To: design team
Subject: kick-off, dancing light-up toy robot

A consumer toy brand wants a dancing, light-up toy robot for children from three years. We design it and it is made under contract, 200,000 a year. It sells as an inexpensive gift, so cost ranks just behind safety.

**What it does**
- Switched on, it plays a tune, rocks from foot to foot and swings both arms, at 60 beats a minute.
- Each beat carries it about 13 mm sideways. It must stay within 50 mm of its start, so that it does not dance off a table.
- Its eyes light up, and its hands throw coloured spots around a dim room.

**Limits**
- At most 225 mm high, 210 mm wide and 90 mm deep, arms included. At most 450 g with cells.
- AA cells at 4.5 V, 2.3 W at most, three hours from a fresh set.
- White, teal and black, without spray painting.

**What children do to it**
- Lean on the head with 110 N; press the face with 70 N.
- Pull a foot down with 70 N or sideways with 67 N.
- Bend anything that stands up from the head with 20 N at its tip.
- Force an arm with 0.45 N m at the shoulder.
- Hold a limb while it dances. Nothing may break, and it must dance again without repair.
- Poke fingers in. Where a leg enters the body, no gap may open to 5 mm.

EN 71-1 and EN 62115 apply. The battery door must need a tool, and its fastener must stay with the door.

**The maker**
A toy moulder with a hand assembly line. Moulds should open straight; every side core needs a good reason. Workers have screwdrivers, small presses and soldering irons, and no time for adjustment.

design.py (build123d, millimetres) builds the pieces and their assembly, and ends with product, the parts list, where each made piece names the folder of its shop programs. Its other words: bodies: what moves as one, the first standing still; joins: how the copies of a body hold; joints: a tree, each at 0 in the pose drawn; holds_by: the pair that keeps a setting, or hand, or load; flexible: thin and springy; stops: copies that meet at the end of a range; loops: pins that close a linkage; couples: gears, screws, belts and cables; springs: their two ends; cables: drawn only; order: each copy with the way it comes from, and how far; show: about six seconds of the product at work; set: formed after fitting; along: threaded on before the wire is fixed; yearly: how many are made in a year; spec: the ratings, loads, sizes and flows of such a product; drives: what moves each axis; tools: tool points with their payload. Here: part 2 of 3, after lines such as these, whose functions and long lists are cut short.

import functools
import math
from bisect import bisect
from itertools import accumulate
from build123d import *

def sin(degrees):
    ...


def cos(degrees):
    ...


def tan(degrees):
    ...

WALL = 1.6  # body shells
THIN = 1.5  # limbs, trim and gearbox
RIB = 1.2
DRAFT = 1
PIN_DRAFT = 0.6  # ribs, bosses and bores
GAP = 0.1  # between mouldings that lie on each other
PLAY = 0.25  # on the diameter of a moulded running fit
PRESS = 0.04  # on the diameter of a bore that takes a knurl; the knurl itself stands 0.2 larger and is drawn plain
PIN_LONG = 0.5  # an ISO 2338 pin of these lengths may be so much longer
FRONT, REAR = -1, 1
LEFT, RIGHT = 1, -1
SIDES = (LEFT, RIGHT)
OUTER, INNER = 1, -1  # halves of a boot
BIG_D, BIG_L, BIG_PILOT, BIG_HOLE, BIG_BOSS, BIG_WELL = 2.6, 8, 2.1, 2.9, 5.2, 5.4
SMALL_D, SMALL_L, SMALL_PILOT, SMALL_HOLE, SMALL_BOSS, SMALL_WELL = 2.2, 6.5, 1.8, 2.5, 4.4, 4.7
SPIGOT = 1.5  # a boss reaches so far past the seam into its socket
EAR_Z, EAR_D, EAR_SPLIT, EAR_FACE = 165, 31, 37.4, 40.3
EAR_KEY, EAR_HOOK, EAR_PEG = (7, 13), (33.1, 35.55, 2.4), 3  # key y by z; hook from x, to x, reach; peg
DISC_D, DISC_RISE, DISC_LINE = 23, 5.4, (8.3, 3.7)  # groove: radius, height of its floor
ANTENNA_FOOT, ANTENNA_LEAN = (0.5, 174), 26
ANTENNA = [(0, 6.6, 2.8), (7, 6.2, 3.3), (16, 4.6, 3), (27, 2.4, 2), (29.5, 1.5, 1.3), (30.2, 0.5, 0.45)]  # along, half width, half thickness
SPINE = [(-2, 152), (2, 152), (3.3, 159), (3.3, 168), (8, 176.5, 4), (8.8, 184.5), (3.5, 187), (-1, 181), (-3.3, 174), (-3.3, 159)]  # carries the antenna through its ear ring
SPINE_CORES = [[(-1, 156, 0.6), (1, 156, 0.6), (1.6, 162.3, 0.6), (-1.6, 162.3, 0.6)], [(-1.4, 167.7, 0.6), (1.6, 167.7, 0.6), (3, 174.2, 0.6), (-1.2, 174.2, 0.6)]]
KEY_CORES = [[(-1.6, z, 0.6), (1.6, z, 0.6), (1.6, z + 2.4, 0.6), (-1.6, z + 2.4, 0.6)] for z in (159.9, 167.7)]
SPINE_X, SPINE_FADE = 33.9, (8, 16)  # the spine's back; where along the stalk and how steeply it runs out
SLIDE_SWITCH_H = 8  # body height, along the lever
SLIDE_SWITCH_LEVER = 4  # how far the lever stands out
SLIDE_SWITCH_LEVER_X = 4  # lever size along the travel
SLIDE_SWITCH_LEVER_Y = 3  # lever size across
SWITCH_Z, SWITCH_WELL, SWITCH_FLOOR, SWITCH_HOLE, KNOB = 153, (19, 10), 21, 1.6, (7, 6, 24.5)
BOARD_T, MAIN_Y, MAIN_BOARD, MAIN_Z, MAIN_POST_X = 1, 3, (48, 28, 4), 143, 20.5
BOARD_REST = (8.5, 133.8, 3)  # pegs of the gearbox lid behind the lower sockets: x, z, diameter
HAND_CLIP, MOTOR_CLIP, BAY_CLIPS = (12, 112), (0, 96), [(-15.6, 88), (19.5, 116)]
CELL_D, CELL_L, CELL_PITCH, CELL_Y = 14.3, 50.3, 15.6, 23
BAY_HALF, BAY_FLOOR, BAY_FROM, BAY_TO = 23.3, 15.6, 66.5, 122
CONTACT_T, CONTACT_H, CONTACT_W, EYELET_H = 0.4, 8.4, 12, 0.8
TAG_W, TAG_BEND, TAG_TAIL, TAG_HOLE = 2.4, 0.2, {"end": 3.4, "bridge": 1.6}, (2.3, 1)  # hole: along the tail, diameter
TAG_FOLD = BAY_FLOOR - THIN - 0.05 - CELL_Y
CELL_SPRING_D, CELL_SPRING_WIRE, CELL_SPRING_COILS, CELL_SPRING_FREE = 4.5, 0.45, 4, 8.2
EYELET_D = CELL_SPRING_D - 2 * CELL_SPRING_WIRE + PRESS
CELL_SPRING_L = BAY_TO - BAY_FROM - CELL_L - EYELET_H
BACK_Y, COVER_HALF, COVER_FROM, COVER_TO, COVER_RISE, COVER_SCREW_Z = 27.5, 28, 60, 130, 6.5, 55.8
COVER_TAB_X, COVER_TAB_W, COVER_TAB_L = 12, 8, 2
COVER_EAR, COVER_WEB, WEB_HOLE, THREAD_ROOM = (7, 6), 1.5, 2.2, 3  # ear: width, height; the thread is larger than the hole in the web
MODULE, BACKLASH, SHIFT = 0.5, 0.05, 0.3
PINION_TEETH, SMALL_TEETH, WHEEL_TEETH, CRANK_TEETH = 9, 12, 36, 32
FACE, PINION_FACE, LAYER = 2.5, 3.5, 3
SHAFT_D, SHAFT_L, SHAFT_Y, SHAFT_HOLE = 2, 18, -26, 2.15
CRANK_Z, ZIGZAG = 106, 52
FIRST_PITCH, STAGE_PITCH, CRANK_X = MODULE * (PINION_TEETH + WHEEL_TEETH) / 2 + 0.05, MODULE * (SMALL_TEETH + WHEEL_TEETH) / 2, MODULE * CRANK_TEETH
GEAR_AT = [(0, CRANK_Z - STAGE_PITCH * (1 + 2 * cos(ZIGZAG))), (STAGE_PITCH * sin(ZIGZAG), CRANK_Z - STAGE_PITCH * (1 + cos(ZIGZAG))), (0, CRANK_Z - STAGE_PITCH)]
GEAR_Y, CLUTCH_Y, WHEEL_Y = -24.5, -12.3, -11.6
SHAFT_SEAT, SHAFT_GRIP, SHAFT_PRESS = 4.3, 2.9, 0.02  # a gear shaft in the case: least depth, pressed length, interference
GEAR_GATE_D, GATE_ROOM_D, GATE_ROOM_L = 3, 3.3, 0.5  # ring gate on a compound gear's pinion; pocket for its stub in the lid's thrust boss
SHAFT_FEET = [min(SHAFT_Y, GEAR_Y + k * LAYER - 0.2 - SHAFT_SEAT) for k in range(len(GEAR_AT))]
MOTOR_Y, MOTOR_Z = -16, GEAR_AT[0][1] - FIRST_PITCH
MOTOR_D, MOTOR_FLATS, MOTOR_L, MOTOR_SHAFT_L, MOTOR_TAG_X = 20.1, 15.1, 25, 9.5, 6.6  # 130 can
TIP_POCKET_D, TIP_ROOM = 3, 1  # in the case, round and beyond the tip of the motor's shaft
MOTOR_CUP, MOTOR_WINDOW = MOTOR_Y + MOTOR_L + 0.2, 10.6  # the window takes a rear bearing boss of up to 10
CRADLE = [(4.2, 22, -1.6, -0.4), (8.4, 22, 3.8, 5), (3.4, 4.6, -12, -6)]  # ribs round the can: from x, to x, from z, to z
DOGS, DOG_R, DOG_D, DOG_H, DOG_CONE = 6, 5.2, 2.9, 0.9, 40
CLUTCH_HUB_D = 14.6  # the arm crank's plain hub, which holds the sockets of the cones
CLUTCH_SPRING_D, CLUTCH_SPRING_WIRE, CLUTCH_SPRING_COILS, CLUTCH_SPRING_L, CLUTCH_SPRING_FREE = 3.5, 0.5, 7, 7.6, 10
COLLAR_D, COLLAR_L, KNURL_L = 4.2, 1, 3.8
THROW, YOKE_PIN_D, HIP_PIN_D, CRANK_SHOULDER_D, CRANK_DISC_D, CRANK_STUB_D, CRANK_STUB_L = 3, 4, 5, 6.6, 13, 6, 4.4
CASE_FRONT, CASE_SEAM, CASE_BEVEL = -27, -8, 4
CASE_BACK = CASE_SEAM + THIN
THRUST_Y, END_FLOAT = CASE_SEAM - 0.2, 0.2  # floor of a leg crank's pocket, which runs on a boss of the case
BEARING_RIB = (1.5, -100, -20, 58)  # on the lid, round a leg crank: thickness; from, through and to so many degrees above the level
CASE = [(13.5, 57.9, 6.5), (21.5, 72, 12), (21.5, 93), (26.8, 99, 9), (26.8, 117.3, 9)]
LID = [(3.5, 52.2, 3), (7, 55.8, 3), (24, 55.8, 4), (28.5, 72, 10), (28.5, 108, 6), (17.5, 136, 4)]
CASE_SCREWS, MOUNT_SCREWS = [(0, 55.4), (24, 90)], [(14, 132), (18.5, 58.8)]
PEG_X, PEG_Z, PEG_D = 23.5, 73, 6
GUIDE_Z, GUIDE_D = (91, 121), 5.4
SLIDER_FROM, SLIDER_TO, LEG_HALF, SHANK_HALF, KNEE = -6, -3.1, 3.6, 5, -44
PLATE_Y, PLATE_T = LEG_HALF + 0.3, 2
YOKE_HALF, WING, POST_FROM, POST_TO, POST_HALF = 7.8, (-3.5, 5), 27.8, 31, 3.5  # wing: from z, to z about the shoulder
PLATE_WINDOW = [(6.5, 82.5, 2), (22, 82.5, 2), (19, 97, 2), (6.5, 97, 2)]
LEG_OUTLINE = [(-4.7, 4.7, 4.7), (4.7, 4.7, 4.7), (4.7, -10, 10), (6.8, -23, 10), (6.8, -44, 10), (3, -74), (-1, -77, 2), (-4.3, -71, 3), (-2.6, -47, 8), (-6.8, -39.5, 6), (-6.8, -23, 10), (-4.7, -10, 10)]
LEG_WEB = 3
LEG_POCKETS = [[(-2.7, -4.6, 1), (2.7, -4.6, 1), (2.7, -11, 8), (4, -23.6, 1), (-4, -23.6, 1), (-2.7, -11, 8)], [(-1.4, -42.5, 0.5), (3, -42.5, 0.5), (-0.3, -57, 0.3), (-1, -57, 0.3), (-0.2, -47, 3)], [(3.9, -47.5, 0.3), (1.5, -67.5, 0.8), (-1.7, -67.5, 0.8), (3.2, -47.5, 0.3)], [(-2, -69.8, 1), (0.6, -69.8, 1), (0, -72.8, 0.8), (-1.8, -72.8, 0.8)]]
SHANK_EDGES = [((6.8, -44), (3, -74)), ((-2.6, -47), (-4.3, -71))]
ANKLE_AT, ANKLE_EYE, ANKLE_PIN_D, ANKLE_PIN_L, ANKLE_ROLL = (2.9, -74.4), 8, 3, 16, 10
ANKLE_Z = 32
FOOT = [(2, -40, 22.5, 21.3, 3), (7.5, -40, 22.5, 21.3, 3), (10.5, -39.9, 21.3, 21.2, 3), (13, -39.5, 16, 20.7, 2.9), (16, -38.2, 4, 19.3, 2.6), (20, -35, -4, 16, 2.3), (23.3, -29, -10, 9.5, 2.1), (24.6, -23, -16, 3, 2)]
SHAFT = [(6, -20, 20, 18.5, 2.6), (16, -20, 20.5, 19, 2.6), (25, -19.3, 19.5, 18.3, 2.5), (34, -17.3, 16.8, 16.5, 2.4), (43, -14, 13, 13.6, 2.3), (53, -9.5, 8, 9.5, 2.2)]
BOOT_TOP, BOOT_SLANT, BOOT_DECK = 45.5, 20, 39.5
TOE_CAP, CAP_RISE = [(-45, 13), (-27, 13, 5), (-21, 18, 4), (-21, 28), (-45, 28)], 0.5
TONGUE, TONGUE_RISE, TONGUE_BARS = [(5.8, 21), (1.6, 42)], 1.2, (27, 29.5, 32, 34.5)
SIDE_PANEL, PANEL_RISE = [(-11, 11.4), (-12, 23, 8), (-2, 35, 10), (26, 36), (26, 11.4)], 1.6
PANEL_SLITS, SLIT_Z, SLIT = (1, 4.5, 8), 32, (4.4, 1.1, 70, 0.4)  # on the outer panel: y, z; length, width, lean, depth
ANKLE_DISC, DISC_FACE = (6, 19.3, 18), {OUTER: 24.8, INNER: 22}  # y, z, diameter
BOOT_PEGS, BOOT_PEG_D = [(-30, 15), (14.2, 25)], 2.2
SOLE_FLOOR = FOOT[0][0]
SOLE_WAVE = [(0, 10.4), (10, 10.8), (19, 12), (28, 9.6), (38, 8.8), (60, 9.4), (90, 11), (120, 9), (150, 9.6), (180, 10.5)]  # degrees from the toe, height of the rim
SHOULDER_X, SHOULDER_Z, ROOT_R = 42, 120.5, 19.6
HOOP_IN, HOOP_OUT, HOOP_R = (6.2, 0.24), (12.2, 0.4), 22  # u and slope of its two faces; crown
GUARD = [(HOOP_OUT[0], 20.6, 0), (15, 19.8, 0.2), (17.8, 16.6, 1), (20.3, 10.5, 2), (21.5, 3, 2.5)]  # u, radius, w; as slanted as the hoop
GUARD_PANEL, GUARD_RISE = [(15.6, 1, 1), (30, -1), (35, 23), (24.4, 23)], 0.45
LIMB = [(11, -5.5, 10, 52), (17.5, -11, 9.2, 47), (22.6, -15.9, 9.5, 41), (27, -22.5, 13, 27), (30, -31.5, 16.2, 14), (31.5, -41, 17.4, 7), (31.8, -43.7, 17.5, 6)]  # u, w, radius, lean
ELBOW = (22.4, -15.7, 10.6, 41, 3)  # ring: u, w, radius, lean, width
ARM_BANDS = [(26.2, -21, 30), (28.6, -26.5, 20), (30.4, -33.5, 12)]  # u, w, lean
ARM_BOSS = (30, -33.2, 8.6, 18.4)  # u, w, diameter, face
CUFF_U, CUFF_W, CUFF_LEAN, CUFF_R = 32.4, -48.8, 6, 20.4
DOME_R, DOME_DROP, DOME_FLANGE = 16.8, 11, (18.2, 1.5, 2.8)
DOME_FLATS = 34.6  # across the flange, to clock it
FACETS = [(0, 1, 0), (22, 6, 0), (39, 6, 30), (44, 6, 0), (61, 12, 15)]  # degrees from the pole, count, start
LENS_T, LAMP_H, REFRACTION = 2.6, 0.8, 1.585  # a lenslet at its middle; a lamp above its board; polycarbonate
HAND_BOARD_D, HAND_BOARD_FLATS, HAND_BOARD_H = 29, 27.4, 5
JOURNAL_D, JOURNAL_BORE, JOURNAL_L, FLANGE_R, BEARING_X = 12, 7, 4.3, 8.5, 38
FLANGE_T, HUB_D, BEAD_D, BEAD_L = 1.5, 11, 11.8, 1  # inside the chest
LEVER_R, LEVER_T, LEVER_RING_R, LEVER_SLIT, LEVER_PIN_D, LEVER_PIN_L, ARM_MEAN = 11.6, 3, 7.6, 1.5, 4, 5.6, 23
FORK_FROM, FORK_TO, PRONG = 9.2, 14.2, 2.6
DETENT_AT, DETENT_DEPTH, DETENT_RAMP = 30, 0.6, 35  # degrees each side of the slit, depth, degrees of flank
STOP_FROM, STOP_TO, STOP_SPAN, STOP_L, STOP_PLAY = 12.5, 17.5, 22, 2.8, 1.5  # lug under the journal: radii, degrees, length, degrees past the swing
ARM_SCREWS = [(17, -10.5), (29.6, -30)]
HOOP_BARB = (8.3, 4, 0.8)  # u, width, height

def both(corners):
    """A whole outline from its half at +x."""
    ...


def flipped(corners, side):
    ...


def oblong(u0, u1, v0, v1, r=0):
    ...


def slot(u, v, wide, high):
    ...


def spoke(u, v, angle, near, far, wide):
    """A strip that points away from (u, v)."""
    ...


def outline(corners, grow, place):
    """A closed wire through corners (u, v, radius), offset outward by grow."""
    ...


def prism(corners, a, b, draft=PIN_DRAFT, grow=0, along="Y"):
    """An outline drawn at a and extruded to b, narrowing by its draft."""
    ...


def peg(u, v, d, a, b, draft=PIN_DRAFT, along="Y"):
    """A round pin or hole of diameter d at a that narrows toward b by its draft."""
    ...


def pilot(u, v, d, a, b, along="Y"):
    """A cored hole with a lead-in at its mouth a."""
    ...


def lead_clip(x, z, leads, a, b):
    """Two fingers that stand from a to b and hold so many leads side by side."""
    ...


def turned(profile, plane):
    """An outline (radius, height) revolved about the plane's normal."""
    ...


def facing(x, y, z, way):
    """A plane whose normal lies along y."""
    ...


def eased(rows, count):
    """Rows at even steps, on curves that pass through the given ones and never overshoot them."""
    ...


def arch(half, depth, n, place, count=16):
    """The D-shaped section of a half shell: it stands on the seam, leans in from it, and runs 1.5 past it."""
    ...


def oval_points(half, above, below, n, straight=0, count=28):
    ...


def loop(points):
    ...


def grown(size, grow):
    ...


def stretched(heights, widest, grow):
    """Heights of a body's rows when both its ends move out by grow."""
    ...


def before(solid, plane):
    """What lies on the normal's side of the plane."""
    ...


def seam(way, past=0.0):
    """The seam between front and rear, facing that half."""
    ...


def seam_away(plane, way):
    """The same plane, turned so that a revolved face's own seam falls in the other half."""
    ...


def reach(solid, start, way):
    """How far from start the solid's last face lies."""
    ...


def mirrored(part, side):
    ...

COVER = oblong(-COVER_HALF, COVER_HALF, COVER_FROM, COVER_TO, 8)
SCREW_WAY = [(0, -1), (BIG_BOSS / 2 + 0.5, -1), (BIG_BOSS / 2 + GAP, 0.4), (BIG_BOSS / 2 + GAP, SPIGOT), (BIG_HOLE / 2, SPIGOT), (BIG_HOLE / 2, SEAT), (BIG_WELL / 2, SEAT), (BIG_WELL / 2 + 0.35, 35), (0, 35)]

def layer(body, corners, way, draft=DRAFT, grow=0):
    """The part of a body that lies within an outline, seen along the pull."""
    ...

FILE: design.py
def ear_windows(a, b, grow):
    """The two windows that mould the hooks behind the shell's wall."""
    return [prism(oblong(*sorted((way * EAR_KEY[0] / 2, way * (EAR_KEY[0] / 2 + EAR_HOOK[2]))), EAR_Z - EAR_KEY[1] / 2, EAR_Z + EAR_KEY[1] / 2), a, b, -PIN_DRAFT, grow, "X") for way in (FRONT, REAR)]


def ear_ring(antenna):
    axis, r, face = Plane((EAR_SPLIT, 0, EAR_Z), x_dir=(0, 0, -1), z_dir=(1, 0, 0)), EAR_D / 2, EAR_FACE - EAR_SPLIT
    key = lambda half: oblong(-half, half, EAR_Z - EAR_KEY[1] / 2, EAR_Z + EAR_KEY[1] / 2)
    y, z = ANTENNA_FOOT
    stalk = lambda s, t, along: (EAR_SPLIT + t, y + along * sin(ANTENNA_LEAN) + s * cos(ANTENNA_LEAN), z + along * cos(ANTENNA_LEAN) - s * sin(ANTENNA_LEAN))
    with BuildPart() as ring:
        add(turned([(0, 0), (r, 0), (r - 0.3, face, 1.8), (0, face)], axis))
        if antenna:
            add(Solid.make_loft([loop([stalk(half * sin(30 * k), -thick * cos(30 * k) * (0.8 if cos(30 * k) < 0 else 1), along) for k in range(12)]) for along, half, thick in eased(ANTENNA, 12)]))
            add(prism(oblong(-20, 20, EAR_Z, EAR_Z + r + 0.3), EAR_SPLIT, EAR_SPLIT - 5, -5, along="X"), mode=Mode.SUBTRACT)  # clears the seat
        room = turned([(0, -1), (r - THIN - 0.3, -1), (r - THIN - 0.5, face - THIN), (0, face - THIN)], axis)
        add(room.cut(prism(SPINE, EAR_SPLIT, EAR_FACE, -PIN_DRAFT, along="X")) if antenna else room, mode=Mode.SUBTRACT)
        add([prism(key(EAR_KEY[0] / 2), EAR_FACE - 1, EAR_HOOK[0], PIN_DRAFT, 0.03, "X"), prism(key(EAR_KEY[0] / 2 + EAR_HOOK[2]), *EAR_HOOK[:2], 0, -0.15, "X")])
        if antenna:
            start, slope = SPINE_FADE
            fade = Plane(stalk(0, SPINE_X - EAR_SPLIT, start), z_dir=(cos(slope), -sin(slope) * sin(ANTENNA_LEAN), -sin(slope) * cos(ANTENNA_LEAN)))
            add(before(prism(SPINE, EAR_SPLIT, SPINE_X, PIN_DRAFT, along="X"), fade))
            add(prism([stalk(s, 0, along)[1:] + (0.5,) for s, along in ((-1.1, 2), (1.1, 2), (0.7, 21), (-0.7, 21))], SPINE_X - 0.5, EAR_SPLIT + 0.3, 2, along="X"), mode=Mode.SUBTRACT)
        add([prism(core, EAR_FACE, EAR_HOOK[1], 2, along="X") for core in (SPINE_CORES if antenna else KEY_CORES)], mode=Mode.SUBTRACT)  # under the disc
        add([*ear_windows(EAR_HOOK[1], EAR_FACE + 1, 0.02), peg(0, EAR_Z, EAR_PEG, EAR_FACE + 1, EAR_HOOK[0] - 1, 0, "X"), peg(0, EAR_Z, EAR_PEG + 1, EAR_FACE + 0.1, EAR_FACE - 0.6, 45, "X")], mode=Mode.SUBTRACT)
    return ring.part


def make_antenna():
    return ear_ring(True)


def make_ear_ring():
    return mirrored(ear_ring(False), RIGHT)


def make_ear_disc():
    r = DISC_D / 2
    with BuildPart() as disc:
        add(turned([(0, 0), (r, 0), (r - 0.3, DISC_RISE - 2.2, 2.5), (r / 3, DISC_RISE, 18), (0, DISC_RISE)], Plane.XY))
        add(turned([(EAR_PEG / 2 + 0.2, -1), (r - THIN, -1), (r - THIN - 0.2, DISC_RISE - 3.2), (r / 3, DISC_RISE - THIN), (EAR_PEG / 2 + 0.3, DISC_RISE - THIN)], Plane.XY), mode=Mode.SUBTRACT)
        line, floor = DISC_LINE
        add(turned([(line, floor), (line + 1, floor + 1), (line - 1, floor + 1)], Plane.XY), mode=Mode.SUBTRACT)
        add(turned([(0, 1), ((EAR_PEG - GAP) / 2, 1), ((EAR_PEG - GAP) / 2, -2.6), (EAR_PEG / 2 - 0.3, -3), (0, -3)], Plane.XY))
    return disc.part


def make_cell_cover():
    top = BACK_Y + COVER_RISE
    with BuildPart() as cover:
        add(prism(COVER, BACK_Y, top, 6))
        fillet(cover.faces().sort_by(Axis.Y)[-1].edges(), 4)
        add(prism(oblong(-4.5, 4.5, COVER_FROM + 9, COVER_TO - 9, 3), top - 0.5, top + 0.8, 30))  # spine
        wide, high = COVER_EAR
        add(prism(both([(wide / 2, COVER_FROM + 4), (wide / 2, COVER_SCREW_Z - wide / 2, wide / 2)]), BACK_Y, BACK_Y + high, DRAFT))
        room = prism(COVER, BACK_Y - 1, top - THIN, 6, 0.1 - THIN)
        add(room.fillet(2.5, room.faces().sort_by(Axis.Y)[-1].edges()), mode=Mode.SUBTRACT)
        add([prism(oblong(-BAY_HALF + 1, BAY_HALF - 1, z - RIB / 2, z + RIB / 2), top - 1, CELL_Y + 7.5) for z in (BAY_FROM + 14, BAY_TO - 14)])  # keep the cells down
        # The undone thread draws back into the ear, and stops against its web
        add([peg(0, COVER_SCREW_Z, THREAD_ROOM, BACK_Y - 1, BACK_Y + high - COVER_WEB), peg(0, COVER_SCREW_Z, WEB_HOLE, BACK_Y, BACK_Y + high + 1, 0)], mode=Mode.SUBTRACT)
        under = BACK_Y - WALL - GAP
        hook = [(BACK_Y + 0.5, COVER_TO - THIN + 0.1), (BACK_Y + 0.5, COVER_TO + 0.05), (under, COVER_TO + 0.05), (under, COVER_TO + COVER_TAB_L - 0.5), (under - 0.4, COVER_TO + COVER_TAB_L), (under - THIN, COVER_TO + COVER_TAB_L), (under - THIN, COVER_TO - THIN + 0.1)]
        add([prism(hook, side * COVER_TAB_X - COVER_TAB_W / 2, side * COVER_TAB_X + COVER_TAB_W / 2, 0, along="X") for side in SIDES])
    return cover.part


def make_switch_cap():
    """Its stem stands on the switch; its flange lies under the floor of the well."""
    flange, foot = SWITCH_FLOOR - THIN - 0.2, MAIN_Y + SLIDE_SWITCH_H + 0.2
    lever = oblong(-SLIDE_SWITCH_LEVER_X / 2, SLIDE_SWITCH_LEVER_X / 2, -SLIDE_SWITCH_LEVER_Y / 2, SLIDE_SWITCH_LEVER_Y / 2)
    with BuildPart() as cap:
        add(prism(oblong(-KNOB[0] / 2, KNOB[0] / 2, -KNOB[1] / 2, KNOB[1] / 2, 1), flange, KNOB[2], DRAFT))
        chamfer(cap.faces().sort_by(Axis.Y)[-1].edges(), 0.6)
        add([prism(oblong(-9, 9, -4, 4, 1), flange, flange - THIN, 0), prism(lever, flange - THIN, foot, PIN_DRAFT, THIN)])
        add([prism([(x - 0.7, KNOB[2] + 0.1), (x + 0.7, KNOB[2] + 0.1), (x, KNOB[2] - 0.5)], -4, 4, 0, along="Z") for x in (-1.8, 0, 1.8)], mode=Mode.SUBTRACT)  # grip
        add([prism(lever, foot - 0.1, foot + 0.5, 45, 0.6), prism(lever, foot, foot + SLIDE_SWITCH_LEVER + 0.2, PIN_DRAFT, 0.14), prism(lever, foot, KNOB[2] - 2, PIN_DRAFT, -0.4)], mode=Mode.SUBTRACT)
    return cap.part


# ---------------------------------------------------------------- arms

CUFF = Plane((CUFF_U, 0, CUFF_W), x_dir=(0, 1, 0), z_dir=(-sin(CUFF_LEAN), 0, cos(CUFF_LEAN)))
FLANGE_U = -JOURNAL_L - FLANGE_T
BEAD_U = FLANGE_U - LEVER_T - 2 * GAP
HUB_END = BEAD_U - BEAD_L


@functools.cache
def guard(way, grow=0.0):
    rows = [(u + grow * (k > 0), min(grown(r, grow * 0.8), ROOT_R + grow - 0.3) if grow else r, w) for k, (u, r, w) in enumerate(GUARD)]
    body = Solid.make_loft([arch(r, r, 2, lambda s, d: (u + HOOP_OUT[1] * (s + w), way * d, s + w), 12) for u, r, w in eased(rows, 12)])
    return before(body, seam(way, 1 if grow < 0 else 0))


def arm_root(way, grow=0.0):
    """The drum between the chest and the guard, which carries the hoop."""
    r = ROOT_R + grow
    drum = turned([(0, -1), (r - 1.9, -1), (r - 0.15, 0.8 - grow), (r + 0.1, 25), (0, 25)], seam_away(Plane.YZ, way))
    for plane in (seam(way, 1 if grow else 0), Plane((-grow, 0, 0), z_dir=(1, -way * tan(DRAFT), 0)), Plane((HOOP_OUT[0] + 0.5, 0, 0), z_dir=(-1, 0, HOOP_OUT[1]))):
        drum = before(drum, plane)
    return drum


@functools.cache
def limb(way, grow=0.0):
    rows = [(u, w, r + grow * 1.08, lean) for u, w, r, lean in LIMB]
    body = Solid.make_loft([arch(r, r, 2, lambda s, d: (u + s * cos(lean), way * d, w + s * sin(lean)), 12) for u, w, r, lean in eased(rows, 12)])
    return before(body, seam(way, 1 if grow < 0 else 0))


def detent(angle, high=1.1):
    """A V that points at the shoulder's axis: a notch in the hub, or a tooth of the lever."""
    root, half = HUB_D / 2 - DETENT_DEPTH, high / tan(DETENT_RAMP)
    return [(r * cos(angle) - s * sin(angle), r * sin(angle) + s * cos(angle), *rest) for r, s, *rest in ((root, 0, 0.3), (root + high, -half), (root + high, half))]


def stop_lug():
    """Meets the ends of a window in the chest when an arm is forced."""
    return [(0, -STOP_FROM), (0, -STOP_TO), (STOP_TO * tan(STOP_SPAN / 2), 0.05 - STOP_TO, STOP_TO - 2), (STOP_TO * sin(STOP_SPAN), -STOP_TO * cos(STOP_SPAN)), ((STOP_FROM + GAP) * tan(STOP_SPAN), -STOP_FROM - GAP)]


def arm_half(way):
    """Front or rear half of the left arm, hanging straight down, with its shoulder guard, journal and cuff."""
    axis = seam_away(Plane.YZ, way)
    board, top = HAND_BOARD_D / 2 + GAP, HAND_BOARD_H + BOARD_T
    with BuildPart() as inside:
        floor = Plane(CUFF.offset(top + RIB + GAP).origin, z_dir=CUFF.z_dir - Vector(0, way * tan(DRAFT), 0))
        add([arm_root(way, -THIN), guard(way, -THIN), before(limb(way, -THIN), floor)])
        if way == FRONT:
            add([peg(u, w, BIG_BOSS, 2, -20, -PIN_DRAFT) for u, w in ARM_SCREWS], mode=Mode.SUBTRACT)
        else:
            add([peg(u, w, BIG_WELL + 2 * RIB + 0.2, -2, 20, -PIN_DRAFT) for u, w in ARM_SCREWS], mode=Mode.SUBTRACT)
            add(prism(spoke(0, -(STOP_FROM + STOP_TO) / 2, 0, 0, 5, THIN), -2, 20, -PIN_DRAFT), mode=Mode.SUBTRACT)  # backs the stop lug
    with BuildPart() as arm:
        add([arm_root(way), guard(way), limb(way)])
        add(layer(guard(way, GUARD_RISE), GUARD_PANEL, way))
        u, w, r, lean, wide = ELBOW
        add(before(turned([(0, -wide / 2), (r - 1.5, -wide / 2), (r, -wide / 3, 0.8), (r, wide / 3, 0.8), (r - 1.8, wide / 2), (0, wide / 2)], Plane((u, 0, w), x_dir=(0, -way, 0), z_dir=(-sin(lean), 0, cos(lean)))), seam(way)))
        add([limb(way, 0.4) & prism(spoke(u, w, lean, -20, 20, 1.5), -way * 2, way * 20, DRAFT) for u, w, lean in ARM_BANDS])
        cuff = [(0, 0.4), (DOME_R, 0.4), (CUFF_R - 0.2, 0.6, 0.8), (CUFF_R, 3, 1), (CUFF_R - 3.4, 7.6), (0, 7.6)]
        add(before(turned(cuff, seam_away(CUFF, way)), seam(way)))
        # Journal, flange, and the hub with the bead that its lever snaps over
        between = lambda a, b: prism(oblong(a, b, -ROOT_R, ROOT_R), 0, way * 20)
        spindle = [(JOURNAL_D / 2, 0.5), (JOURNAL_D / 2, -JOURNAL_L - 1), (HUB_D / 2, -JOURNAL_L - 1), (HUB_D / 2, BEAD_U), (BEAD_D / 2, BEAD_U), (BEAD_D / 2, BEAD_U - 0.3), (HUB_D / 2 - 0.5, HUB_END - 0.3)]
        add([turned([(0, 0.5), *spindle, (0, HUB_END - 0.3)], axis) & between(HUB_END, 1), turned([(0, 0), (FLANGE_R, 0), (FLANGE_R, HUB_END), (0, HUB_END)], axis) & between(FLANGE_U, -JOURNAL_L)])
        if way == REAR:
            add([prism(detent(ARM_MEAN + up * DETENT_AT), FLANGE_U, HUB_END - 1, 0, along="X") for up in (1, -1)], mode=Mode.SUBTRACT)
            add(prism(stop_lug(), 0.5, -STOP_L - 1, 0, along="X") & between(-STOP_L, 1))
        else:
            u, w, d, face = ARM_BOSS
            add(turned([(0, -4), (d / 2 + 0.6, -4), (d / 2, 0), (d / 2 - 1.2, 0), (d / 2 - 1.5, -0.6), (0, -0.6)], facing(u, -face, w, FRONT)))
            add([prism(spoke(u, w, angle, -2.2, 2.2, 0.9), 0.8 - face, 0.1 - face, 10) for angle in (20, 110)])
        u, wide, high = HOOP_BARB
        add(prism([(u, way * (ROOT_R - 1)), (u, way * (ROOT_R + high)), (u - 0.6, way * (ROOT_R + high)), (u - 3.6, way * (ROOT_R - 1))], -wide / 2, wide / 2, 0, along="Z"))
        add(inside.part, mode=Mode.SUBTRACT)
        add(peg(0, 0, JOURNAL_BORE, HUB_END - 1, 4, 0, "X"), mode=Mode.SUBTRACT)
        # Grooves in the cuff for the dome's flange and the lamp board
        r, low, high = DOME_FLANGE
        grooves = [(0, -1), (DOME_R + 0.2, -1), (DOME_R + 0.2, low - GAP), (r + GAP, low - 0.05), (r + GAP, high + 0.05), (board - 1.2, high + 0.4), (board - 1.2, top + 2), (0, top + 2)]
        add(before(turned(grooves, seam_away(CUFF, way)), seam(-way, DOME_FLATS / 2 + GAP)), mode=Mode.SUBTRACT)
        seat = turned([(0, HAND_BOARD_H - 0.4), (board, HAND_BOARD_H - 0.05), (board, top + 0.05), (0, top + 0.4)], seam_away(CUFF, way))
        add(before(seat, seam(-way, HAND_BOARD_FLATS / 2 + GAP)), mode=Mode.SUBTRACT)
        if way == FRONT:
            add([peg(u, w, BIG_BOSS, SPIGOT, -0.3, 0) for u, w in ARM_SCREWS])
            add([pilot(u, w, BIG_PILOT, SPIGOT, 2 - reach(limb(way), (u, 0, w), (0, -1, 0))) for u, w in ARM_SCREWS], mode=Mode.SUBTRACT)
        else:
            add([turned(SCREW_WAY, facing(u, 0, w, REAR)) for u, w in ARM_SCREWS], mode=Mode.SUBTRACT)
    return arm.part


@functools.cache
def make_left_arm_front():
    return arm_half(FRONT)


@functools.cache
def make_left_arm_rear():
    return arm_half(REAR)


def make_right_arm_front():
    return mirrored(make_left_arm_front(), RIGHT)


def make_right_arm_rear():
    return mirrored(make_left_arm_rear(), RIGHT)


def make_arm_lever():
    """A fork on a slit ring. Its two teeth ride out of the hub's notches at about 0.11 N m, so a forced arm goes to its stop and spares the drive; the next swing clicks it back."""
    jaw = (LEVER_PIN_D + PLAY) / 2
    with BuildPart() as lever:
        with BuildSketch():
            Circle(LEVER_RING_R)
            with Locations((-FORK_TO / 2, 0)):
                RectangleRounded(FORK_TO, 2 * (jaw + PRONG), 1.2)
            Circle((HUB_D + PLAY) / 2 - 0.05, mode=Mode.SUBTRACT)
            add([Face(outline(detent(up * DETENT_AT), 0, Vector)) for up in (1, -1)])
            with Locations((LEVER_RING_R, 0)):
                Rectangle(LEVER_RING_R, LEVER_SLIT, mode=Mode.SUBTRACT)
            mouth = [(-FORK_TO - 0.1, jaw + 0.6), (0.6 - FORK_TO, jaw), (-FORK_FROM, jaw, jaw)]
            add(Face(outline([*((x, -y, *r) for x, y, *r in mouth), *mouth[::-1]], 0, Vector)), mode=Mode.SUBTRACT)
        extrude(amount=LEVER_T / 2, both=True)
    return lever.part


def hoop_plane(share):
    """A slanted plane through the hoop: 0 is its inner face, 1 its outer one."""
    u, slope = (a + (b - a) * share for a, b in zip(HOOP_IN, HOOP_OUT))
    return Plane((u, 0, 0), x_dir=(0, 1, 0), z_dir=(1, 0, -slope))


def make_shoulder_hoop():
    def ring(share, r):
        u, slope = (a + (b - a) * share for a, b in zip(HOOP_IN, HOOP_OUT))
        return loop([(u - slope * r * cos(15 * k), r * sin(15 * k), -r * cos(15 * k)) for k in range(24)])

    u, wide, high = HOOP_BARB
    with BuildPart() as hoop:
        add(Solid.make_loft([ring(share, HOOP_R - drop) for share, drop in ((0, 0.55), (0.2, 0.2), (0.5, 0), (0.8, 0.3), (0.99, 0.9))]))
        add(Solid.make_loft([ring(share, ROOT_R + gap) for share, gap in ((-0.1, 0.15), (0.5, 0.05), (1.1, 0.3))], ruled=True), mode=Mode.SUBTRACT)
        add(prism(oblong(-ROOT_R - high - 0.05, ROOT_R + high + 0.05, -wide / 2 - 0.2, wide / 2 + 0.2), u + GAP, -1, -PIN_DRAFT, along="X"), mode=Mode.SUBTRACT)
    return hoop.part


def make_dome():
    """A cap of flat five- and six-sided facets. Behind each lies a convex lenslet with the lamps at its focus, which throws one spot a lamp."""
    r, low, high = DOME_FLANGE
    ball = (DOME_R ** 2 + (DOME_DROP + low) ** 2) / (2 * (DOME_DROP + low))
    centre, lamp, facet = Vector(0, 0, ball - DOME_DROP), Vector(0, 0, HAND_BOARD_H - LAMP_H), ball - 0.3
    ways = [Vector(sin(polar) * cos(turn), sin(polar) * sin(turn), -cos(polar)) for polar, count, start in FACETS for turn in (start + 360 * k / count for k in range(count))]
    cap = peg(0, 0, 2 * DOME_R, low + 0.2, -DOME_DROP - 1, 8, "Z")
    with BuildPart() as room:
        with Locations(centre):
            Sphere(facet - RIB)
        for out in ways:
            cap = before(cap, Plane(centre + out * facet, z_dir=-out))
            vertex = centre + out * (facet - LENS_T)
            lens = (REFRACTION - 1) * (vertex - lamp).length
            with Locations(Plane(vertex + out * lens, x_dir=out, z_dir=out.cross(Vector(1, 3, 0)))):
                Sphere(lens, mode=Mode.SUBTRACT)
    with BuildPart() as dome:
        add([cap, peg(0, 0, 2 * r, high, low, 0, "Z") & prism(oblong(-DOME_FLATS / 2, DOME_FLATS / 2, -r - 1, r + 1), low - 1, high + 1, 0, along="Z")])
        add(room.part, mode=Mode.SUBTRACT)
    return dome.part


# ---------------------------------------------------------------- legs and boots

PEG_DISTANCE = math.hypot(PEG_X - CRANK_X, CRANK_Z - PEG_Z)
LEG_MEAN = math.degrees(math.atan2(PEG_X - CRANK_X, CRANK_Z - PEG_Z))


def make_leg():
    """Hangs on its crank pin, at the origin; its slot rides on a peg of the gearbox, and below the knee it is deeper."""
    with BuildPart() as leg:
        add([half for way in (FRONT, REAR) for half in (prism(LEG_OUTLINE, 0, way * SHANK_HALF), peg(*ANKLE_AT, ANKLE_EYE, 0, way * SHANK_HALF))])
        add([prism(flipped([(LEG_HALF, 6), (LEG_HALF, KNEE), (LEG_HALF + 2, KNEE - 2.5), (LEG_HALF + 2, 6)], way), -10, 10, 0, along="X") for way in (FRONT, REAR)], mode=Mode.SUBTRACT)
        add([prism(slot(0, -PEG_DISTANCE, PEG_D + PLAY, PEG_D + 2 * THROW + 1), 0, way * SHANK_HALF, -PIN_DRAFT) for way in (FRONT, REAR)], mode=Mode.SUBTRACT)
        for u, v, d, half in ((0, 0, HIP_PIN_D, LEG_HALF), (*ANKLE_AT, ANKLE_PIN_D, SHANK_HALF)):
            add([peg(u, v, d + PLAY, -half - 1, half + 1, 0), *(peg(u, v, d + PLAY + 0.8, way * (half + 0.1), way * (half - 0.5), 45) for way in (FRONT, REAR))], mode=Mode.SUBTRACT)
        add([prism(pocket, way * LEG_WEB / 2, way * (SHANK_HALF + 1), -DRAFT) for pocket in LEG_POCKETS for way in (FRONT, REAR)], mode=Mode.SUBTRACT)
    return leg.part


@functools.cache
def boot_body(name, side, grow=0.0):
    rows = {"foot": FOOT, "shaft": SHAFT}[name]
    heights = stretched([r[0] for r in rows], rows[1][0], grow) if name == "foot" else [r[0] for r in rows]
    heights[0] = rows[0][0] - (grow < 0)
    rows = [(z, (front + back) / 2, grown((back - front) / 2, grow), grown(half, grow), n) for z, (_, front, back, half, n) in zip(heights, rows)]
    body = Solid.make_loft([arch(length, half, n, lambda s, d: (side * d, y + s, z + (z < 3) * d * tan(PIN_DRAFT))) for z, y, length, half, n in eased(rows, 24 if name == "foot" else 10)])
    return before(body, Plane((-side * (grow < 0), 0, 0), z_dir=(side, 0, 0)))

def boot_mouth():
    """The slot in the deck: the shank meets its ends as the boot rolls."""
    ends = []
    for way, edge in zip((1, -1), SHANK_EDGES):
        turn = LEG_MEAN - way * (ANKLE_ROLL + 0.3)
        (x0, z0), (x1, z1) = (((x - ANKLE_AT[0]) * cos(turn) - (z - ANKLE_AT[1]) * sin(turn), (x - ANKLE_AT[0]) * sin(turn) + (z - ANKLE_AT[1]) * cos(turn) + ANKLE_Z) for x, z in edge)
        ends += [(x0 + (x1 - x0) * (z - z0) / (z1 - z0), z) for z in (BOOT_DECK - THIN - 0.5, BOOT_DECK + 0.5)][::way]
    return prism(ends, -SHANK_HALF - 0.3, SHANK_HALF + 0.3, 0)


BOOT_RIM = Plane((0, 0, BOOT_TOP), x_dir=(0, 1, 0), z_dir=(sin(BOOT_SLANT), 0, -cos(BOOT_SLANT)))


def boot_half(side):
    """Outer (+x) or inner half of the left boot."""
    across = lambda corners, draft=DRAFT, grow=0: prism(corners, -side * 2, side * 26, draft, grow, "X")
    y, z, d = ANKLE_DISC
    disc = Plane((side * DISC_FACE[side], y, z), x_dir=(0, 0, -1), z_dir=(side, 0, 0))
    pin_room = (ANKLE_PIN_L + PIN_LONG) / 2 + GAP
    pin_ribs = [way * (SHANK_HALF + 0.3 + THIN / 2) for way in (FRONT, REAR)] + [way * (pin_room + THIN / 2) for way in (FRONT, REAR)]
    with BuildPart() as inside:
        add([boot_body("foot", side, -THIN), boot_body("shaft", side, -THIN), turned([(0, -14), (d / 2 - THIN + 0.3, -14), (d / 2 - THIN - 0.3, -2), (0, -2)], disc)])
        add(boot_body("shaft", side, PANEL_RISE - THIN) & across(SIDE_PANEL, DRAFT, -THIN))
        add(across(oblong(-25, 25, BOOT_DECK - THIN + 0.1, BOOT_DECK - 0.1), -PIN_DRAFT), mode=Mode.SUBTRACT)
        add([across(oblong(at - THIN / 2 + 0.15, at + THIN / 2 - 0.15, ANKLE_Z - 4, BOOT_DECK - 1), -PIN_DRAFT) for at in pin_ribs], mode=Mode.SUBTRACT)
        add([peg(*at, 2 * BOOT_PEG_D - 0.2, -side * 2, side * 26, -PIN_DRAFT, "X") for at in BOOT_PEGS], mode=Mode.SUBTRACT)
    with BuildPart() as boot:
        add([boot_body("foot", side), boot_body("shaft", side)])
        add(boot_body("foot", side, CAP_RISE) & across(TOE_CAP))
        add(boot_body("shaft", side, PANEL_RISE) & across(SIDE_PANEL))
        add(boot_body("shaft", side, TONGUE_RISE) & prism(both(TONGUE), -25, -10, -4))
        bars = boot_body("shaft", side, TONGUE_RISE + 0.4) & prism(both(TONGUE), -25, -10, -4, -1.2)
        add([bars & prism(oblong(-23, -15, h - 0.5, h + 0.5), -6, 6, 0, along="X") for h in TONGUE_BARS])
        if side == OUTER:
            long, wide, lean, deep = SLIT
            add([across(spoke(at, SLIT_Z, lean, -long / 2, long / 2, wide - 0.4), -PIN_DRAFT).cut(boot_body("shaft", side, PANEL_RISE - deep)) for at in PANEL_SLITS], mode=Mode.SUBTRACT)
        add(turned([(0, -13), (d / 2 + 0.5, -13), (d / 2, -0.8), (d / 2 - 0.8, 0), (d / 2 - 2, 0), (d / 2 - 2.4, -0.4), (0, -0.4)], disc))
        add(inside.part, mode=Mode.SUBTRACT)
        split(bisect_by=BOOT_RIM)
        add(boot_mouth(), mode=Mode.SUBTRACT)
        add(peg(0, ANKLE_Z, ANKLE_PIN_D + GAP, -pin_room, pin_room, 0), mode=Mode.SUBTRACT)
        for y, z in BOOT_PEGS:
            if side == OUTER:
                add(pilot(y, z, BOOT_PEG_D, 0, 7, "X"), mode=Mode.SUBTRACT)
            else:
                add(turned([(0, -0.5), ((BOOT_PEG_D - GAP) / 2, -0.5), ((BOOT_PEG_D - GAP) / 2, 2.6), (BOOT_PEG_D / 2 - 0.3, 3), (0, 3)], Plane((0, y, z), z_dir=(1, 0, 0))))
    return boot.part


@functools.cache
def make_left_boot_outer():
    return boot_half(OUTER)


@functools.cache
def make_left_boot_inner():
    return boot_half(INNER)


def make_right_boot_outer():
    return mirrored(make_left_boot_outer(), RIGHT)


def make_right_boot_inner():
    return mirrored(make_left_boot_inner(), RIGHT)


def sole_edge(grow, height):
    """The foot's outline, offset; height is a number, or a function of the angle from the toe."""
    _, front, back, half, n = FOOT[0]
    points = oval_points(half + grow, (back - front) / 2 + grow, (back - front) / 2 + grow, n, count=48)
    return loop([(x, y + (front + back) / 2, height(abs(math.degrees(math.atan2(x, -y)))) if callable(height) else height) for x, y in points])


def sole_wave(angle):
    (a, low), (b, high) = next(pair for pair in zip(SOLE_WAVE, SOLE_WAVE[1:]) if angle <= pair[1][0])
    return low + (high - low) * (1 - cos(180 * (angle - a) / (b - a))) / 2


def make_sole():
    with BuildPart() as sole:
        add(Solid.make_loft([sole_edge(0.9, 0), sole_edge(1.9, 1.2), sole_edge(1.6, 14)], ruled=True))
        add(Solid.make_loft([sole_edge(0.15, SOLE_FLOOR), sole_edge(0.35, 15)], ruled=True), mode=Mode.SUBTRACT)
        add(Solid.make_loft([sole_edge(-2.6, THIN), sole_edge(-1.8, SOLE_FLOOR + 0.3)], ruled=True), mode=Mode.SUBTRACT)  # the boot stands on the ledge round it
        add(Solid.extrude(Face.make_surface_from_curves(sole_edge(-1, sole_wave).edge(), sole_edge(3, sole_wave).edge()), (0, 0, 8)), mode=Mode.SUBTRACT)
    return sole.part


# ---------------------------------------------------------------- gearbox


def teeth(count, shift, start=0.0):
    """An involute spur gear's outline, with a tooth at the angle start."""
    pitch = MODULE * count / 2
    base, root, tip = pitch * cos(20), pitch - MODULE * (1.25 - shift), pitch + MODULE * (min(1, 1.2 - shift) + shift)
    involute = lambda r: math.tan(math.acos(base / r)) - math.acos(base / r) if r > base else 0
    half = lambda r: math.degrees((MODULE * (math.pi / 2 + 2 * shift * tan(20)) - BACKLASH) / (2 * pitch) + involute(pitch) - involute(r))
    at = lambda r, angle: (r * cos(angle), r * sin(angle))
    radii, edges = (root, (max(root, base) + tip) / 2, tip), []
    for middle in (start + 360 * k / count for k in range(count)):
        rising, falling = [at(r, middle - half(r)) for r in radii], [at(r, middle + half(r)) for r in radii[::-1]]
        edges += [Edge.make_three_point_arc(*rising), Edge.make_line(rising[-1], falling[0]), Edge.make_three_point_arc(*falling), Edge.make_line(falling[-1], at(root, middle + 360 / count - half(root)))]
    return Face(Wire(edges))


def toothed(count, shift, a, b, start=0.0):
    """Adds a ring of teeth between two places along y."""
    with BuildSketch(Plane.XZ.offset(-a)) as wheel:
        add(teeth(count, shift, start))
    extrude(wheel.sketch, a - b)


def shaft_bore(d, a, b):
    """A bore for a 2 mm shaft, with a lead-in at a."""
    way = math.copysign(1, b - a)
    return [peg(0, 0, d, a - way, b, 0), peg(0, 0, d + 0.6, a - way * 0.1, a + way * 0.4, 45)]


def make_motor_pinion():
    with BuildPart() as pinion:
        toothed(PINION_TEETH, SHIFT, 0, PINION_FACE - 0.3)
        add(shaft_bore(SHAFT_D - PRESS, PINION_FACE - 0.3, -1), mode=Mode.SUBTRACT)
    return pinion.part


def make_compound_gear():
    with BuildPart() as gear:
        toothed(WHEEL_TEETH, -SHIFT, 0, FACE)
        toothed(SMALL_TEETH, SHIFT, FACE, FACE + PINION_FACE)
        add(turned([(3.6, -1), (6.8, -1), (6.6, 0.9), (3.8, 0.9)], facing(0, 0, 0, REAR)), mode=Mode.SUBTRACT)
        add(shaft_bore(SHAFT_HOLE, 0, 8), mode=Mode.SUBTRACT)
    return gear.part


def dogs():
    return [(DOG_R * cos(360 * k / DOGS), DOG_R * sin(360 * k / DOGS)) for k in range(DOGS)]


def make_clutch_gear():
    """Loose on the shaft; the spring presses its cones into the arm crank, and they ride out if a limb is held."""
    with BuildPart() as gear:
        toothed(WHEEL_TEETH, -SHIFT, -FACE, 0)
        add([peg(x, z, DOG_D, 0, DOG_H, DOG_CONE) for x, z in dogs()])
        add(shaft_bore(SHAFT_HOLE, -FACE, 2), mode=Mode.SUBTRACT)
    return gear.part


def crank(pin_d, pin_root, pin_end, start):
    """Adds a crank wheel: teeth, the disc that runs in the lid, and the pin."""
    tip = pin_d / 2 - (pin_end - pin_root) * tan(PIN_DRAFT)
    toothed(CRANK_TEETH, 0, WHEEL_Y, CASE_SEAM - 0.3, start)
    add(turned([(0, CASE_SEAM - 0.3), (CRANK_DISC_D / 2, CASE_SEAM - 0.3), (CRANK_DISC_D / 2, SLIDER_FROM - 0.6), (CRANK_DISC_D / 2 - 0.4, SLIDER_FROM - 0.2), (0, SLIDER_FROM - 0.2)], facing(0, 0, 0, REAR)))
    add(turned([(0, pin_root), (pin_d / 2, pin_root), (tip, pin_end - 0.4), (tip - 0.4, pin_end), (0, pin_end)], facing(THROW, 0, 0, REAR)))


def make_arm_crank():
    """Its teeth lie level with the leg cranks'; only the plain hub reaches the clutch gear, beside the third gear's pinion."""
    with BuildPart() as wheel:
        crank(YOKE_PIN_D, SLIDER_FROM - 0.2, SLIDER_TO, 180 / CRANK_TEETH)
        add(peg(0, 0, CLUTCH_HUB_D, WHEEL_Y, CLUTCH_Y, DRAFT))
        socket = [(0, -1), (DOG_D / 2 + 0.02 + tan(DOG_CONE), -1), (DOG_D / 2 + 0.02 - 0.5 * tan(DOG_CONE), 0.5), (DOG_D / 2 - 0.5, 3.6), (0, 3.6)]
        add([turned(socket, facing(x, CLUTCH_Y, z, REAR)) for x, z in dogs()], mode=Mode.SUBTRACT)
        add(shaft_bore(SHAFT_D - PRESS, CLUTCH_Y, SHAFT_Y + SHAFT_L), mode=Mode.SUBTRACT)
    return wheel.part


def make_leg_crank():
    """The floor of its pocket bears on a boss of the case; the leg lies between the shoulder of its pin and the retaining plate."""
    r, tip = CRANK_STUB_D / 2, WHEEL_Y - CRANK_STUB_L
    with BuildPart() as wheel:
        crank(HIP_PIN_D, -PLATE_Y, LEG_HALF, 0)
        add([peg(THROW, 0, CRANK_SHOULDER_D, -PLATE_Y, SLIDER_FROM - 1, 0), peg(THROW, 0, HIP_PIN_D + 0.8, -PLATE_Y, 0.5 - PLATE_Y, 45)])
        add(peg(0, 0, CRANK_DISC_D - 3, WHEEL_Y - 1, THRUST_Y, DRAFT), mode=Mode.SUBTRACT)
        add(turned([(0, CASE_SEAM), (r, CASE_SEAM), (r, tip + 0.4), (r - 0.4, tip), (0, tip)], facing(0, 0, 0, REAR)))
        add([peg(THROW, 0, 1.8, LEG_HALF + 0.1, SLIDER_FROM - 0.6), peg(-0.9, 0, 2.3, 1 - PLATE_Y, tip + 2)], mode=Mode.SUBTRACT)  # core out pin and stub
    return wheel.part


def clutch_shaft_profile():
    """Journal, collar for the spring, and the shank whose end is knurled: radius and height."""
    r, seat = SHAFT_D / 2, COLLAR_Y - SHAFT_Y
    return [(0, 0), (r - 0.2, 0), (r, 0.2), (r, seat - COLLAR_L, 0.2), (COLLAR_D / 2, seat - COLLAR_L, 0.25), (COLLAR_D / 2, seat, 0.25), (r, seat, 0.2), (r, SHAFT_L - 0.3), (r - 0.2, SHAFT_L), (0, SHAFT_L)]


def make_clutch_shaft():
    with BuildPart() as shaft:
        add(turned(clutch_shaft_profile(), Plane.XY))
    return shaft.part


def motor_outline(a, b, grow, draft=0):
    """The 130 can's section, from a to b."""
    return peg(0, MOTOR_Z, MOTOR_D + 2 * grow, a, b, draft) & prism(oblong(-15, 15, MOTOR_Z - MOTOR_FLATS / 2, MOTOR_Z + MOTOR_FLATS / 2), a, b, draft, grow)


COLLAR_Y = CLUTCH_Y - FACE - CLUTCH_SPRING_L


def make_gearbox_case():
    floor, knee, pocket = CASE_FRONT + THIN, CASE_FRONT + CASE_BEVEL, MOTOR_Y - MOTOR_SHAFT_L - TIP_ROOM
    narrowed = (CASE_SEAM - knee) * tan(DRAFT)
    shafts = [(*at, GEAR_Y + k * LAYER - 0.2) for k, at in enumerate(GEAR_AT)] + [(0, CRANK_Z, COLLAR_Y - COLLAR_L - 0.2)]
    with BuildPart() as inside:
        add([prism(both(CASE), CASE_SEAM + 1, knee + 0.6, DRAFT, -THIN), prism(both(CASE), knee + 0.6, floor, 45, -THIN - (CASE_SEAM + 0.4 - knee) * tan(DRAFT))])
        add([peg(x, z, SMALL_BOSS, top, CASE_FRONT, -PIN_DRAFT) for x, z, top in shafts], mode=Mode.SUBTRACT)
        add([peg(side * CRANK_X, CRANK_Z, CRANK_STUB_D + 2.8, THRUST_Y - END_FLOAT, CASE_FRONT, -PIN_DRAFT) for side in SIDES], mode=Mode.SUBTRACT)
        # The can lies in a cradle of six ribs, which holds the pinion in mesh
        seat = [motor_outline(MOTOR_Y, CASE_SEAM, 0.05), motor_outline(CASE_SEAM - 1.9, CASE_SEAM - 2.6, 0.6, 45)]
        add([prism(flipped(oblong(x0, x1, MOTOR_Z + z0, MOTOR_Z + z1), side), CASE_SEAM - 2, CASE_FRONT, -PIN_DRAFT).cut(*seat) for x0, x1, z0, z1 in CRADLE for side in SIDES], mode=Mode.SUBTRACT)
    with BuildPart() as case:
        add([prism(both(CASE), CASE_SEAM, knee, DRAFT), prism(both(CASE), knee, CASE_FRONT, 45, -narrowed)])
        lugs = [slot(x - math.copysign(2, x), z, 9, SMALL_BOSS + 0.6) if x else slot(x, z + 2, SMALL_BOSS + 0.6, 9) for x, z in both(CASE_SCREWS)]
        add([prism(lug, CASE_SEAM, CASE_SEAM - SMALL_L - 0.5, DRAFT) for lug in lugs])
        add(peg(*GEAR_AT[0], SMALL_BOSS + 0.2, floor, SHAFT_FEET[0] - RIB, DRAFT))
        add(peg(0, MOTOR_Z, TIP_POCKET_D + 2 * RIB, floor, pocket - RIB, DRAFT))
        add(inside.part, mode=Mode.SUBTRACT)
        for (x, z, top), foot in zip(shafts, SHAFT_FEET):  # a straight seat under a tapered mouth
            d, grip = SHAFT_D - SHAFT_PRESS, foot + SHAFT_GRIP
            add([peg(x, z, d, foot, grip, 0), peg(x, z, d, grip, top + 1, -PIN_DRAFT), peg(x, z, SHAFT_D + 0.9, top + 0.1, top - 0.5, 45)], mode=Mode.SUBTRACT)
        add([peg(0, CRANK_Z, SHAFT_HOLE, COLLAR_Y, SHAFT_Y - GAP, 0), peg(0, CRANK_Z, SHAFT_HOLE + 0.8, shafts[3][2] + 0.1, shafts[3][2] - 0.5, 45)], mode=Mode.SUBTRACT)
        add([pilot(side * CRANK_X, CRANK_Z, CRANK_STUB_D + PLAY + 0.05, THRUST_Y - END_FLOAT, floor) for side in SIDES], mode=Mode.SUBTRACT)
        add([pilot(x, z, SMALL_PILOT, CASE_SEAM, CASE_SEAM - SMALL_L + 0.7) for x, z in both(CASE_SCREWS)], mode=Mode.SUBTRACT)
        add(peg(0, MOTOR_Z, TIP_POCKET_D, floor, pocket), mode=Mode.SUBTRACT)  # the motor's shaft ends free in it
    return case.part


PLATE_SCREWS = [(side * PEG_X, PEG_Z) for side in SIDES] + [(0, z) for z in GUIDE_Z]


def collar(side):
    """An arc of rib that stiffens the lid outboard of a leg crank's bearing."""
    x, top, bore = side * CRANK_X, -LEG_HALF - 0.8, CRANK_DISC_D + PLAY + 0.6
    ring = peg(x, CRANK_Z, bore + 2 * BEARING_RIB[0], top, CASE_BACK - 0.5, -PIN_DRAFT).cut(peg(x, CRANK_Z, bore, CASE_BACK - 1, top + 1, -PIN_DRAFT))
    sector = [(x, CRANK_Z), *((x + side * 2 * bore * cos(a), CRANK_Z + 2 * bore * sin(a)) for a in BEARING_RIB[1:])]
    return ring & prism(sector, CASE_BACK - 1, top + 1)


def make_gearbox_lid():
    lip = prism(both(CASE), CASE_SEAM + 0.5, CASE_SEAM - 1.2, 2, -THIN - GAP).cut(prism(both(CASE), CASE_SEAM + 1, CASE_SEAM - 2, 0, -THIN - GAP - RIB))
    shafts = [(*at, GEAR_Y + k * LAYER + FACE + PINION_FACE + 0.2) for k, at in enumerate(GEAR_AT)]
    with BuildPart() as lid:
        add(prism(both(LID), CASE_SEAM, CASE_BACK, 0))
        add([peg(x, z, SMALL_BOSS, top, CASE_SEAM + 0.5, -PIN_DRAFT) for x, z, top in shafts])
        add([lip & prism(flipped(span, side), 0, CASE_FRONT, 0) for span in (oblong(4, 12, CRANK_Z, 125), oblong(5, 30, 63, 86)) for side in SIDES])  # locate it in the case's rim
        add(motor_outline(MOTOR_CUP + THIN, CASE_BACK - 0.5, RIB + GAP, -PIN_DRAFT))
        add([peg(x, z, PEG_D + 0.05 if x else GUIDE_D + 0.03, CASE_BACK - 0.5, PLATE_Y) for x, z in PLATE_SCREWS])
        add([peg(side * PEG_X, PEG_Z, PEG_D + 2.4, -LEG_HALF - 0.3, CASE_BACK - 0.5, -DRAFT) for side in SIDES])
        add([prism(flipped(spoke(0, PEG_Z, 0, MOTOR_FLATS / 2 - 1, PEG_X, PEG_D + 2), side), -LEG_HALF - 0.8, CASE_BACK - 0.5, -PIN_DRAFT) for side in SIDES])  # tie the legs' pegs to the cup
        add([peg(x, z, d, MAIN_Y - BOARD_T, CASE_BACK - 0.5, -PIN_DRAFT) for x, z, d in both([BOARD_REST])])
        add([peg(0, z, GUIDE_D + 3, SLIDER_FROM - 0.15, CASE_BACK - 0.5, 0) for z in GUIDE_Z])
        add([collar(side) for side in SIDES])
        add(motor_outline(MOTOR_CUP, CASE_SEAM - 1, GAP, -PIN_DRAFT), mode=Mode.SUBTRACT)
        add(motor_outline(CASE_SEAM - 0.1, CASE_SEAM + 0.9, 0.9, 40), mode=Mode.SUBTRACT)
        add([peg(0, MOTOR_Z, MOTOR_WINDOW, MOTOR_CUP - 1, MOTOR_CUP + 3, 0), prism(slot(0, MOTOR_Z, 2 * MOTOR_TAG_X + 3.5, 6.6), MOTOR_CUP - 1, MOTOR_CUP + 3, 0)], mode=Mode.SUBTRACT)
        r = (CRANK_DISC_D + PLAY) / 2
        add([turned([(0, -0.1), (r + 0.4, -0.1), (r, 0.3), (r, THIN + 0.1), (0, THIN + 0.1)], facing(x, CASE_SEAM, CRANK_Z, REAR)) for x in (-CRANK_X, 0, CRANK_X)], mode=Mode.SUBTRACT)
        add([peg(x, z, GATE_ROOM_D, top - 1, top + GATE_ROOM_L, 0) for x, z, top in shafts], mode=Mode.SUBTRACT)
        add([pilot(x, z, SHAFT_D + 0.1, top + GATE_ROOM_L, foot + SHAFT_L + PIN_LONG + GAP) for (x, z, top), foot in zip(shafts, SHAFT_FEET)], mode=Mode.SUBTRACT)
        add([pilot(x, z, BIG_PILOT, PLATE_Y, CASE_BACK + 0.3) for x, z in PLATE_SCREWS], mode=Mode.SUBTRACT)
        add([peg(x, z, d, CASE_SEAM - 1, CASE_BACK + 1, 0) for screws, d in ((CASE_SCREWS, SMALL_HOLE), (MOUNT_SCREWS, BIG_HOLE)) for x, z in both(screws)], mode=Mode.SUBTRACT)
    return lid.part


def make_retaining_plate():
    """Keeps the legs on their pins and the slider on its guides; its clips hold the leads clear of both."""
    notch = MOTOR_Z + MOTOR_FLATS / 2 + 2.5
    with BuildPart() as plate:
        add(prism(both([(13, notch, 3), (13, PEG_Z - 5.5, 2), (PEG_X + 5.5, PEG_Z - 5.5, 4), (PEG_X + 5.5, PEG_Z + 8, 6), (CRANK_X + 7, CRANK_Z + 6, 6), (5, GUIDE_Z[1] + 5.5, 5)]), PLATE_Y, PLATE_Y + PLATE_T, 0))
        add([peg(0, z, GUIDE_D + 2.8, SLIDER_TO + 0.2, PLATE_Y + 0.5, -PIN_DRAFT) for z in GUIDE_Z])
        add([peg(0, z, GUIDE_D + 0.15, PLATE_Y, SLIDER_TO, -PIN_DRAFT) for z in GUIDE_Z], mode=Mode.SUBTRACT)
        add(prism(slot(0, CRANK_Z, 14, 16), PLATE_Y - 1, PLATE_Y + PLATE_T + 1, 0), mode=Mode.SUBTRACT)  # shows the timing of the arm crank
        add([prism(flipped(PLATE_WINDOW, side), PLATE_Y - 1, PLATE_Y + PLATE_T + 1, 0) for side in SIDES], mode=Mode.SUBTRACT)
        add([finger for x, z in both([HAND_CLIP]) for finger in lead_clip(x, z, 1, PLATE_Y + 1, PLATE_Y + PLATE_T + 3.4)])
        add(lead_clip(*MOTOR_CLIP, 2, PLATE_Y + 1, PLATE_Y + PLATE_T + 4.6))
        add([peg(x, z, BIG_HOLE, PLATE_Y - 1, PLATE_Y + PLATE_T + 1, 0) for x, z in PLATE_SCREWS], mode=Mode.SUBTRACT)
    return plate.part


def make_arm_slider():
    """A Scotch yoke, drawn at mid stroke, with a pin for each arm's lever on a post at the end of each wing."""
    stroke, end = GUIDE_D + PLAY + 2 * THROW, POST_TO - GAP
    low, high = (SHOULDER_Z + z for z in WING)
    spine = [(5.6, GUIDE_Z[0] - stroke / 2 - 2.8, 4), (5.6, CRANK_Z - 8), (YOKE_HALF, CRANK_Z - 4, 1), (YOKE_HALF, low, 1), (end, low), (end, high, 1), (9, high, 2), (5, GUIDE_Z[1] + stroke / 2 + 3.2, 3)]
    tip, r = -LEVER_R - POST_HALF, LEVER_PIN_D / 2
    post = [(POST_FROM, SLIDER_FROM), (end, SLIDER_FROM), (POST_TO, -LEVER_R), (end, tip), (POST_FROM + 0.2, tip)]
    with BuildPart() as slider:
        add(prism(both(spine), SLIDER_FROM, SLIDER_TO, 0))
        for side in SIDES:
            add(prism(flipped(post, side), low - 1, high, 0, along="Z") & prism(oblong(-40, 40, SHOULDER_Z - POST_HALF, SHOULDER_Z + POST_HALF), SLIDER_FROM, tip - 1))
            add(turned([(0, -1), (r, -1), (r, LEVER_PIN_L - 0.4), (r - 0.4, LEVER_PIN_L), (0, LEVER_PIN_L)], Plane((side * POST_TO, -LEVER_R, SHOULDER_Z), x_dir=(0, 1, 0), z_dir=(side, 0, 0))))
        add([prism(slot(0, z, GUIDE_D + PLAY, stroke + 0.2), SLIDER_FROM - 1, SLIDER_TO + 1, 0) for z in GUIDE_Z], mode=Mode.SUBTRACT)
        add(prism(slot(0, CRANK_Z, YOKE_PIN_D + 2 * THROW + 1, YOKE_PIN_D + PLAY), SLIDER_FROM - 1, SLIDER_TO + 1, 0), mode=Mode.SUBTRACT)
    return slider.part


# ---------------------------------------------------------------- contacts, springs and boards

UP = (Align.CENTER, Align.CENTER, Align.MIN)
DOWN = (Align.CENTER, Align.CENTER, Align.MAX)
CONTACT_KINDS = {"end": (CONTACT_W, [0]), "bridge": (CONTACT_W + CELL_PITCH, [-CELL_PITCH / 2, CELL_PITCH / 2])}  # length, eyelets


def contact_outline(length, tip):
    """A contact plate in the flat, whose tag ends at tip, with its lower corners rounded as a lead-in."""
    half, high = length / 2, CONTACT_H / 2
    return both([(TAG_W / 2, tip), (TAG_W / 2, -high, 0.3), (half, -high, 1), (half, high, 1)])


def flat_tag(along):
    """Where a point of the folded tail lies before folding."""
    return TAG_FOLD + TAG_BEND - (TAG_BEND + CONTACT_T / 2) * math.pi / 2 - along


def contact(kind, folded=True):
    """A plate with an eyelet for each cell's nub, or to crimp its spring on; its tag is folded over behind the bay's floor."""
    length, eyelets = CONTACT_KINDS[kind]
    root = -CONTACT_T - TAG_BEND
    with BuildPart() as plate:
        add(prism(contact_outline(length, TAG_FOLD + 1 if folded else flat_tag(TAG_TAIL[kind])), -CONTACT_T, 0, 0, along="Z"))
        add([peg(x, 0, EYELET_D, 0, EYELET_H, 0, "Z") for x in eyelets])
        add([peg(x, 0, EYELET_D - CONTACT_T, -1, EYELET_H + 1, 0, "Z") for x in eyelets], mode=Mode.SUBTRACT)
        if folded:
            tail = [(TAG_FOLD + 1, 0), (TAG_FOLD - CONTACT_T, 0, -root), (TAG_FOLD - CONTACT_T, root - TAG_TAIL[kind]), (TAG_FOLD, root - TAG_TAIL[kind]), (TAG_FOLD, -CONTACT_T, TAG_BEND), (TAG_FOLD + 1, -CONTACT_T)]
            add(prism(tail, -TAG_W / 2, TAG_W / 2, 0, along="X"))
        if kind == "end":
            along, d = TAG_HOLE
            add(peg(0, root - along, d, TAG_FOLD + 1, TAG_FOLD - 1, 0) if folded else peg(0, flat_tag(along), d, 1, -1, 0, "Z"), mode=Mode.SUBTRACT)
    return plate.part


def make_end_contact():
    return contact("end")


def make_bridge_contact():
    return contact("bridge")


def coil(outer, wire, length):
    with BuildPart() as spring:
        with BuildSketch():
            Circle(outer / 2)
            Circle(outer / 2 - wire, mode=Mode.SUBTRACT)
        extrude(amount=length)
    return spring.part


def make_cell_spring():
    return coil(CELL_SPRING_D, CELL_SPRING_WIRE, CELL_SPRING_L)
